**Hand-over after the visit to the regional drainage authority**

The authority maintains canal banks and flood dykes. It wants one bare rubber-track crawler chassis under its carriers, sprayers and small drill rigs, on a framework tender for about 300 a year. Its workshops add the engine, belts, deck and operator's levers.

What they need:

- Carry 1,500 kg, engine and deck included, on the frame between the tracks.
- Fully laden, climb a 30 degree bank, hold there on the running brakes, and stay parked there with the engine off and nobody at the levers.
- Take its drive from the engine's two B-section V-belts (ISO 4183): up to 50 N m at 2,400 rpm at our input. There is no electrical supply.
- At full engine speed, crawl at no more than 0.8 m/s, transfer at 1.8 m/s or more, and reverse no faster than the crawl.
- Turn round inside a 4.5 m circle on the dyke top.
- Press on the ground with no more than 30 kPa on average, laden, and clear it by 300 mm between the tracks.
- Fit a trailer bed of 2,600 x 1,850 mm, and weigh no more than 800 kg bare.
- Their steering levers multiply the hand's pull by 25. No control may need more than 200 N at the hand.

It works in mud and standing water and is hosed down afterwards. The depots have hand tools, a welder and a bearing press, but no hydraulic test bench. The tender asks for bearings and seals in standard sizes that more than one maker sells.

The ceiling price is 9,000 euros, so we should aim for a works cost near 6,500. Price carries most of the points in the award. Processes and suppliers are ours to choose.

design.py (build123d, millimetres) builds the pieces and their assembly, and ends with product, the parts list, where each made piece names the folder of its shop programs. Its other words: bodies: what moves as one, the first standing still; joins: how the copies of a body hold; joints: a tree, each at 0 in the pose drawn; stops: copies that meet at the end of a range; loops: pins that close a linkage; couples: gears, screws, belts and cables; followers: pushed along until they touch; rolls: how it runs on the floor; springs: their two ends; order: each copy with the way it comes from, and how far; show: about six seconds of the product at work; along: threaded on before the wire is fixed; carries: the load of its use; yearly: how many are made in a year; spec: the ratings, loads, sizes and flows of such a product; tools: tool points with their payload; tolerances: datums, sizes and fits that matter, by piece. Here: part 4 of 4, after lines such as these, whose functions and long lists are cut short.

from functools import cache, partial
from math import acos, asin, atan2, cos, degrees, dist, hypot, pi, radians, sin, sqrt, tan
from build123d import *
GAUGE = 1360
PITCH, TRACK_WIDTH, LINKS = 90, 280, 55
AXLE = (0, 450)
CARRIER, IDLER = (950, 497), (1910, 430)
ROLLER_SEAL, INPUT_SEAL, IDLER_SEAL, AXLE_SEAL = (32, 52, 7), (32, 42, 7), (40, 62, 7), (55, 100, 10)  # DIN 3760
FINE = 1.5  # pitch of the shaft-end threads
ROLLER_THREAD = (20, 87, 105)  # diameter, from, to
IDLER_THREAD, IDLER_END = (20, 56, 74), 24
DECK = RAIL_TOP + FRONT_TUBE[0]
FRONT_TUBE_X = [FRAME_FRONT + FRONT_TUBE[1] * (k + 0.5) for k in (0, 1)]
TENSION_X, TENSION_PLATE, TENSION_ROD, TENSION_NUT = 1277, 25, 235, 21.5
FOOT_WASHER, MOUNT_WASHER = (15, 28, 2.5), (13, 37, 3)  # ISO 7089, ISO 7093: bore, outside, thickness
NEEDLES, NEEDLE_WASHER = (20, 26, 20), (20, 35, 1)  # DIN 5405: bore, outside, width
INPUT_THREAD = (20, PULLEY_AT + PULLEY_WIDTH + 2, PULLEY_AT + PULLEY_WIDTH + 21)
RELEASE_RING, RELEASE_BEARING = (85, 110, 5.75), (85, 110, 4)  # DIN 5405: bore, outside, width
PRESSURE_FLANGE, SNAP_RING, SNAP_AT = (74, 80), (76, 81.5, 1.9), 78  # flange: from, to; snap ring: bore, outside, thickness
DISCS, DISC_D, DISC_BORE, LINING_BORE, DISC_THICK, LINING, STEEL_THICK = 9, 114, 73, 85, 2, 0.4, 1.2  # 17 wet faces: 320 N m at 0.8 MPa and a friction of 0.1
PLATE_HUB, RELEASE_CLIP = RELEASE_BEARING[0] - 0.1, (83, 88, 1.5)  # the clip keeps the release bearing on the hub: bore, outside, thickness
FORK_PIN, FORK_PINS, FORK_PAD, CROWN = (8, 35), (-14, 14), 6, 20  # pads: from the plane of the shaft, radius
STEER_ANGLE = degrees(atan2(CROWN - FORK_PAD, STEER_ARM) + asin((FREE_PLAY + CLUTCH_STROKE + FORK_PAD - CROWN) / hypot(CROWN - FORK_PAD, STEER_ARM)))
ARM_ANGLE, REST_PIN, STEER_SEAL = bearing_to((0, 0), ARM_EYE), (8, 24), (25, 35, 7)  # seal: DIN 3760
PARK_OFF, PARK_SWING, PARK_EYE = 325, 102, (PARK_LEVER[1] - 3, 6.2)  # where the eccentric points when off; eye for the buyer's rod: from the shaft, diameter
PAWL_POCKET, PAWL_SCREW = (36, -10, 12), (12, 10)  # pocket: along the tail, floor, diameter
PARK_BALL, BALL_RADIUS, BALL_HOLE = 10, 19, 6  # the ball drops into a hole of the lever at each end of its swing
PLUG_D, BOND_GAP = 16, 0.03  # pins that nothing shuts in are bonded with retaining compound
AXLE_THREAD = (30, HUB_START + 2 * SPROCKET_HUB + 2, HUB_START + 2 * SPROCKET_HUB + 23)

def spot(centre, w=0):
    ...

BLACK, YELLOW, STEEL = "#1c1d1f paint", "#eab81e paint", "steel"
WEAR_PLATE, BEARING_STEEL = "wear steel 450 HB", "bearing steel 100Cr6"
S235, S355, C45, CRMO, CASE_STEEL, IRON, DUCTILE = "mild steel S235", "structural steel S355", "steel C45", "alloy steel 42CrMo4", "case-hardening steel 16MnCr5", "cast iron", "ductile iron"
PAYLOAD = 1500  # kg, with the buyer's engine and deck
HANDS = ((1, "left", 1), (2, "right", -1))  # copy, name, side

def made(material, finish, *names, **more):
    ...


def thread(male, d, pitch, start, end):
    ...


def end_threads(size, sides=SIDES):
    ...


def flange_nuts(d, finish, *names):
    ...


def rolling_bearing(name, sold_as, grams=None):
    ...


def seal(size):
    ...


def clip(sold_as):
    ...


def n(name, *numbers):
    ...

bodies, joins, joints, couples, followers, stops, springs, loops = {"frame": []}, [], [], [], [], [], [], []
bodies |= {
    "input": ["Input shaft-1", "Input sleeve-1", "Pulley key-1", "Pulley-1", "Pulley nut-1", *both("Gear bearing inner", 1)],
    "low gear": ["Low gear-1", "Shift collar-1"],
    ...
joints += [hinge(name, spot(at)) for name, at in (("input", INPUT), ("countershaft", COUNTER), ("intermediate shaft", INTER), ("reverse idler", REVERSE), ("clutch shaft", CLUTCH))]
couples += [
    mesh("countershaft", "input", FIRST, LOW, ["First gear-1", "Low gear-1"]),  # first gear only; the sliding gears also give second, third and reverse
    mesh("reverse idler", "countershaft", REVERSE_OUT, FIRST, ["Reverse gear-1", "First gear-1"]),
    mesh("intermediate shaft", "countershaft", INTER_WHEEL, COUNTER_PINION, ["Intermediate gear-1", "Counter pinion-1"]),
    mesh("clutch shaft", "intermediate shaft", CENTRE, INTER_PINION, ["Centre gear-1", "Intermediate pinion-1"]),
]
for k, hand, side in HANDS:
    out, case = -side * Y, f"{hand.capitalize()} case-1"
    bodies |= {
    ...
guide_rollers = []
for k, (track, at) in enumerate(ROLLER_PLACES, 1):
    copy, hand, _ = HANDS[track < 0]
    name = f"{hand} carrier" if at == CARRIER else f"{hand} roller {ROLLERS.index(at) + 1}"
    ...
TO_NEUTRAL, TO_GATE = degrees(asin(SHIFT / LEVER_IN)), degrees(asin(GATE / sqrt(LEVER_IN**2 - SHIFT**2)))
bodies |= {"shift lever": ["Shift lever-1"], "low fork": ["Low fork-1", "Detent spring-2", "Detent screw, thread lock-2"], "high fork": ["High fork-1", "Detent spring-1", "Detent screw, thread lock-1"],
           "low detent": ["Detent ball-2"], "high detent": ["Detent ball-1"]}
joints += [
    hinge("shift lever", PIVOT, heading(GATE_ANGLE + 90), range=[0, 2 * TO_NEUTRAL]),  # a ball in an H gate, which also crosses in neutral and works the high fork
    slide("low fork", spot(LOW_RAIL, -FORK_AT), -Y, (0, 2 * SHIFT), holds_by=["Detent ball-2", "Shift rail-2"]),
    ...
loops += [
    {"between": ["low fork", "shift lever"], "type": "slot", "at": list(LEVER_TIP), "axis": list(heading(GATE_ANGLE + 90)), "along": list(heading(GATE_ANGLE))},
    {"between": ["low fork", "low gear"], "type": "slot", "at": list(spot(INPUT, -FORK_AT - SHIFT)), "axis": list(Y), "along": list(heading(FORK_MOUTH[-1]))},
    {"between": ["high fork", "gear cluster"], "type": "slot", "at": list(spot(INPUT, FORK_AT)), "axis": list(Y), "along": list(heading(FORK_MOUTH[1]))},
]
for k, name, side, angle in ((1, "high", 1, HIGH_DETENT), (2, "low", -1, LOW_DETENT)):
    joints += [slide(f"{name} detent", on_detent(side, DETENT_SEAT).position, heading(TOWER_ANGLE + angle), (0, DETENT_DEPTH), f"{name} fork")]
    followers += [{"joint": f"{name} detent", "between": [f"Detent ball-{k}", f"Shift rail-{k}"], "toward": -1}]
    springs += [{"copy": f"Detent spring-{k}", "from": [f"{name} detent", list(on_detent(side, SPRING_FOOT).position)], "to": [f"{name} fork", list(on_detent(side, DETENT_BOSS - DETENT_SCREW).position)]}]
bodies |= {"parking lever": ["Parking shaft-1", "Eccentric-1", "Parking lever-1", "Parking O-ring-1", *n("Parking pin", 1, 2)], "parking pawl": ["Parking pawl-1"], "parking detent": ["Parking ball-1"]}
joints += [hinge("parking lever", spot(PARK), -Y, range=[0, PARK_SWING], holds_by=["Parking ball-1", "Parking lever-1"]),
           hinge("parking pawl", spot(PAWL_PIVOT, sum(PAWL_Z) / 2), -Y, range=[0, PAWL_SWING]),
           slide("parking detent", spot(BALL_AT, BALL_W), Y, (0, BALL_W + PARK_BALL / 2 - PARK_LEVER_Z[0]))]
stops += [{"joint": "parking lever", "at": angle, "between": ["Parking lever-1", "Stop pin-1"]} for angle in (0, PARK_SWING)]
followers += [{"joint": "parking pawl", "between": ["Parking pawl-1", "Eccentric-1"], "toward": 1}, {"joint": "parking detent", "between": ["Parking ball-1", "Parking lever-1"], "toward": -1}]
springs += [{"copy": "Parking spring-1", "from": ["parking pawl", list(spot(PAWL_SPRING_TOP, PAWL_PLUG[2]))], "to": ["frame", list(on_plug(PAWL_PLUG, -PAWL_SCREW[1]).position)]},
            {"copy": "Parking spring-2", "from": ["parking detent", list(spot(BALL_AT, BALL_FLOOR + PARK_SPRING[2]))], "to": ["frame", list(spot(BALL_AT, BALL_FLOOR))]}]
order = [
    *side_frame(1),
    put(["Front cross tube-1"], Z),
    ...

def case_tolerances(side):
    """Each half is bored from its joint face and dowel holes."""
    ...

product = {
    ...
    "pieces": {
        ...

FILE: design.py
        **made(IRON, BLACK, "Left case", "Right case", "Bearing cover", "Seal cover", "Brake cover", "Lever socket"),
        **made(IRON, YELLOW, "Pulley"),
        **made("galvanised steel DX51D", "zinc steel", "Foot shim"),
        **made(CRMO, BLACK, "Sprocket", "Shift lever", "Steering shaft"),
        **made(C45, STEEL, "Wheel sleeve", "Idler sleeve", "Axle sleeve", "Input sleeve", "Gear spacer", "Spring seat", "Shift rail", "Eccentric", "Parking shaft", "Pawl pin",
               "Needle spacer", "Brake plate"),
        **made(C45, STEEL, "Roller shaft", threads=end_threads(ROLLER_THREAD)),
        **made(C45, STEEL, "Idler axle", threads=end_threads(IDLER_THREAD)),
        **made(CRMO, STEEL, "Half-shaft", threads=end_threads(AXLE_THREAD, (1,))),
        **made(CASE_STEEL, STEEL, "Input shaft", threads=end_threads(INPUT_THREAD, (1,))),
        **made(CASE_STEEL, STEEL, "Gear shaft", "Clutch shaft", "Low gear", "Gear cluster", "First gear", "Second gear", "Third gear", "Counter pinion", "Intermediate gear",
               "Intermediate pinion", "Reverse gear", "Reverse pin", "Centre gear", "Dog pinion", "Final gear", "Parking wheel", "Intermediate shaft", "Cluster ring",
               "Reverse ring", "Pressure plate"),
        **made(CRMO, STEEL, "Steering fork", "Low fork", "High fork", "Shift collar"),
        **made(WEAR_PLATE, STEEL, "Parking pawl"),
        **made(WEAR_PLATE, BLACK, "Parking lever"),
        **made("phosphor bronze", "phosphor bronze", "Thrust washer"),
        **made("spring steel", STEEL, "Clutch spring", "Detent spring", "Parking spring"),
        **made("card", "card", "Case gasket", "Cover gasket", "Brake gasket", "Flange gasket"),
        "Track": {"bought": f"rubber track {TRACK_WIDTH}x{PITCH}x{LINKS} with steel cords and core bars", "material": "rubber NR", "finish": "#26272b rubber", "grams": 105000},  # mass estimated
        **rolling_bearing("Roller", "BEARING 6205"),
        **rolling_bearing("Gear", "BEARING 6205"),
        **rolling_bearing("Idler", "ball bearing 6206 30x62x16", 200),
        **rolling_bearing("Intermediate", "cylindrical roller bearing NJ205 25x52x15", 140),
        **rolling_bearing("Clutch", "spherical roller bearing 22207 35x72x23", 440),
        **rolling_bearing("Axle", "ball bearing 6209 45x85x19", 410),
        **rolling_bearing("Sprocket", "ball bearing 6309 45x100x25", 830),
        "Needle cage": {"bought": "needle roller cage K {}x{}x{}".format(*NEEDLES), "material": BEARING_STEEL, "grams": 22},
        "Reverse washer": {"bought": "thrust washer AS 2035, {}x{}x{}".format(*NEEDLE_WASHER), "material": BEARING_STEEL},
        "Release bearing": {"bought": "needle thrust bearing AXK 85110, {}x{}x{}".format(*RELEASE_BEARING), "material": BEARING_STEEL, "grams": 63},
        "Release ring": {"bought": "hardened raceway washer LS 85110, {}x{}x{}".format(*RELEASE_RING), "material": BEARING_STEEL},
        "Friction disc": {"bought": f"wet brake disc, grooved sintered bronze on a toothed steel core, {DISC_BORE}x{DISC_D}x{DISC_THICK}", "material": STEEL, "finish": "phosphor bronze"},
        "Roller seal": seal(ROLLER_SEAL),
        "Idler seal": seal(IDLER_SEAL),
        "Axle seal": seal(AXLE_SEAL),
        "Input seal": seal(INPUT_SEAL),
        "Steering seal": seal(STEER_SEAL),
        "Lever O-ring": {"bought": "ORING 31x3", "material": "rubber NBR"},
        "Parking O-ring": {"bought": "ORING 12.5x2", "material": "rubber NBR"},
        **flange_nuts(20, BLACK, "Wheel nut", "Idler nut"),
        **flange_nuts(30, BLACK, "Sprocket nut"),
        **flange_nuts(20, YELLOW, "Pulley nut"),
        "Tension rod": {"bought": f"ROD M24x{TENSION_ROD}", "finish": BLACK},
        "Tension nut": {"bought": "ISO4032 M24", "finish": BLACK},
        **{f"{name} bolt": {"bought": f"ISO4017 {size}", "finish": BLACK} for name, size in (("Case", "M10x190"), ("Bracket", "M10x200"), ("Mount", "M12x220"))},
        # The thread lock also seals the holes that open into the oil
        **{f"{name} bolt, thread lock": {"bought": f"ISO4017 {size}", "finish": BLACK} for name, size in (("Foot", "M14x35"), ("Flange", "M12x30"), ("Cover", "M8x22"))},
        "Case nut": {"bought": "ISO7040 M10", "finish": BLACK},
        "Mount nut": {"bought": "ISO7040 M12", "finish": BLACK},
        "Foot washer": {"bought": "ISO7089 M14", "finish": BLACK},
        "Mount washer": {"bought": "large washer ISO 7093, {}x{}x{}".format(*MOUNT_WASHER), "material": STEEL, "finish": BLACK},
        "Socket screw, thread lock": {"bought": "ISO4762 M6x35", "finish": BLACK},
        "Detent screw, thread lock": {"bought": "ISO4026 M8x8"},
        "Detent ball": {"bought": "BALL 6"},
        "Parking ball": {"bought": f"BALL {PARK_BALL}"},
        "Pawl screw, thread lock": {"bought": "ISO4026 M{}x{}".format(*PAWL_SCREW), "finish": BLACK},
        "Case dowel": {"bought": "ISO2338 10x24"},
        "Interlock pin": {"bought": "hardened dowel pin ISO 8734 8x70", "material": BEARING_STEEL},
        "Stop pin": {"bought": "ISO2338 6x20", "finish": BLACK},
        "Rest pin": {"bought": "ISO2338 {}x{}".format(*REST_PIN), "finish": BLACK},
        "Fork pin": {"bought": "spring pin ISO 8752 {}x{}".format(*FORK_PIN), "material": "spring steel"},
        "Parking pin": {"bought": "spring pin ISO 8752 5x40", "material": "spring steel"},
        "Pulley key": {"bought": "parallel key DIN 6885 A 8x7x32", "material": C45},
        "Gear circlip": clip("circlip DIN 471 42x1.75"),
        "Bearing circlip": clip("circlip DIN 472 100x3"),
        "Intermediate circlip": clip("circlip DIN 471 45x1.75"),
        "Snap ring": clip("plain snap ring {}x{}x{}".format(*SNAP_RING)),
        "Release clip": clip("plain snap ring {}x{}x{}".format(*RELEASE_CLIP)),
        "Oil plug": {"bought": "taper plug DIN 906 M16x1.5", "material": STEEL, "finish": BLACK, "threads": [thread(True, PLUG_D, FINE, (0, 0, 0), (0, 0, -8))]},
        "Breather": {"bought": "breather plug M16x1.5", "material": STEEL, "finish": BLACK, "threads": [thread(True, PLUG_D, FINE, (0, 0, 0), (0, 0, -9))]},
    },
    "bodies": bodies,
    "joins": joins,
    "joints": joints,
    "stops": stops,
    "loops": loops,
    "couples": couples,
    "followers": followers,
    "springs": springs,
    "order": order,
    "tolerances": {f"{hand.capitalize()} case": case_tolerances(side) for _, hand, side in HANDS},
    "carries": [{"on": [*n("Front cross tube", 1, 2), *n("Rear cross tube", 1, 2)], "newtons": round(PAYLOAD * 9.81)}],
    "tools": [{"on": "Front cross tube-2", "at": [FRONT_TUBE_X[1], 0, DECK], "payload_kg": PAYLOAD}],  # the buyer's deck spreads it over all four cross tubes
    "spec": {
        "size": [2270, 1640, 970],
        "grams": 720000,
        "use": "vehicle, outdoor",
        "rpm": 2400,
        "loads": [  # the engine; a brake at its full force; a track at the point of slipping, forward and in reverse
            {"joint": "input", "newton_metres": 50},
            {"joint": "left steering", "newton_metres": 420},
            {"on": "Idler-1", "newtons": 18500, "way": [-0.8, 0, -0.6], "at": list(spot(IDLER, GAUGE / 2))},
            {"on": "Sprocket-1", "newtons": 13300, "way": [0.56, 0, -0.83], "at": list(spot(AXLE, GAUGE / 2))},
        ],
    },
    "rolls": {"along": [-1, 0, 0], "wheels": [["left roller 1", "Road wheel-1"]], "driven_by": "left roller 1"},  # the sprockets drive, and the wheels run on the tracks
    "show": [
        {"move": {"shift lever": 2 * TO_NEUTRAL}, "seconds": 0.5},
        {"move": {"shift lever": 0}, "seconds": 0.5},
        {"move": {"parking lever": PARK_SWING}, "seconds": 0.5},
        {"move": {"parking lever": 0}, "seconds": 0.5},
        {"move": {"input": -28800, **dict.fromkeys(guide_rollers, -720)}, "seconds": 3.5, "steady": True},
        {"move": {"left steering": STEER_ANGLE, "right steering": STEER_ANGLE}, "seconds": 0.7},
    ],
}
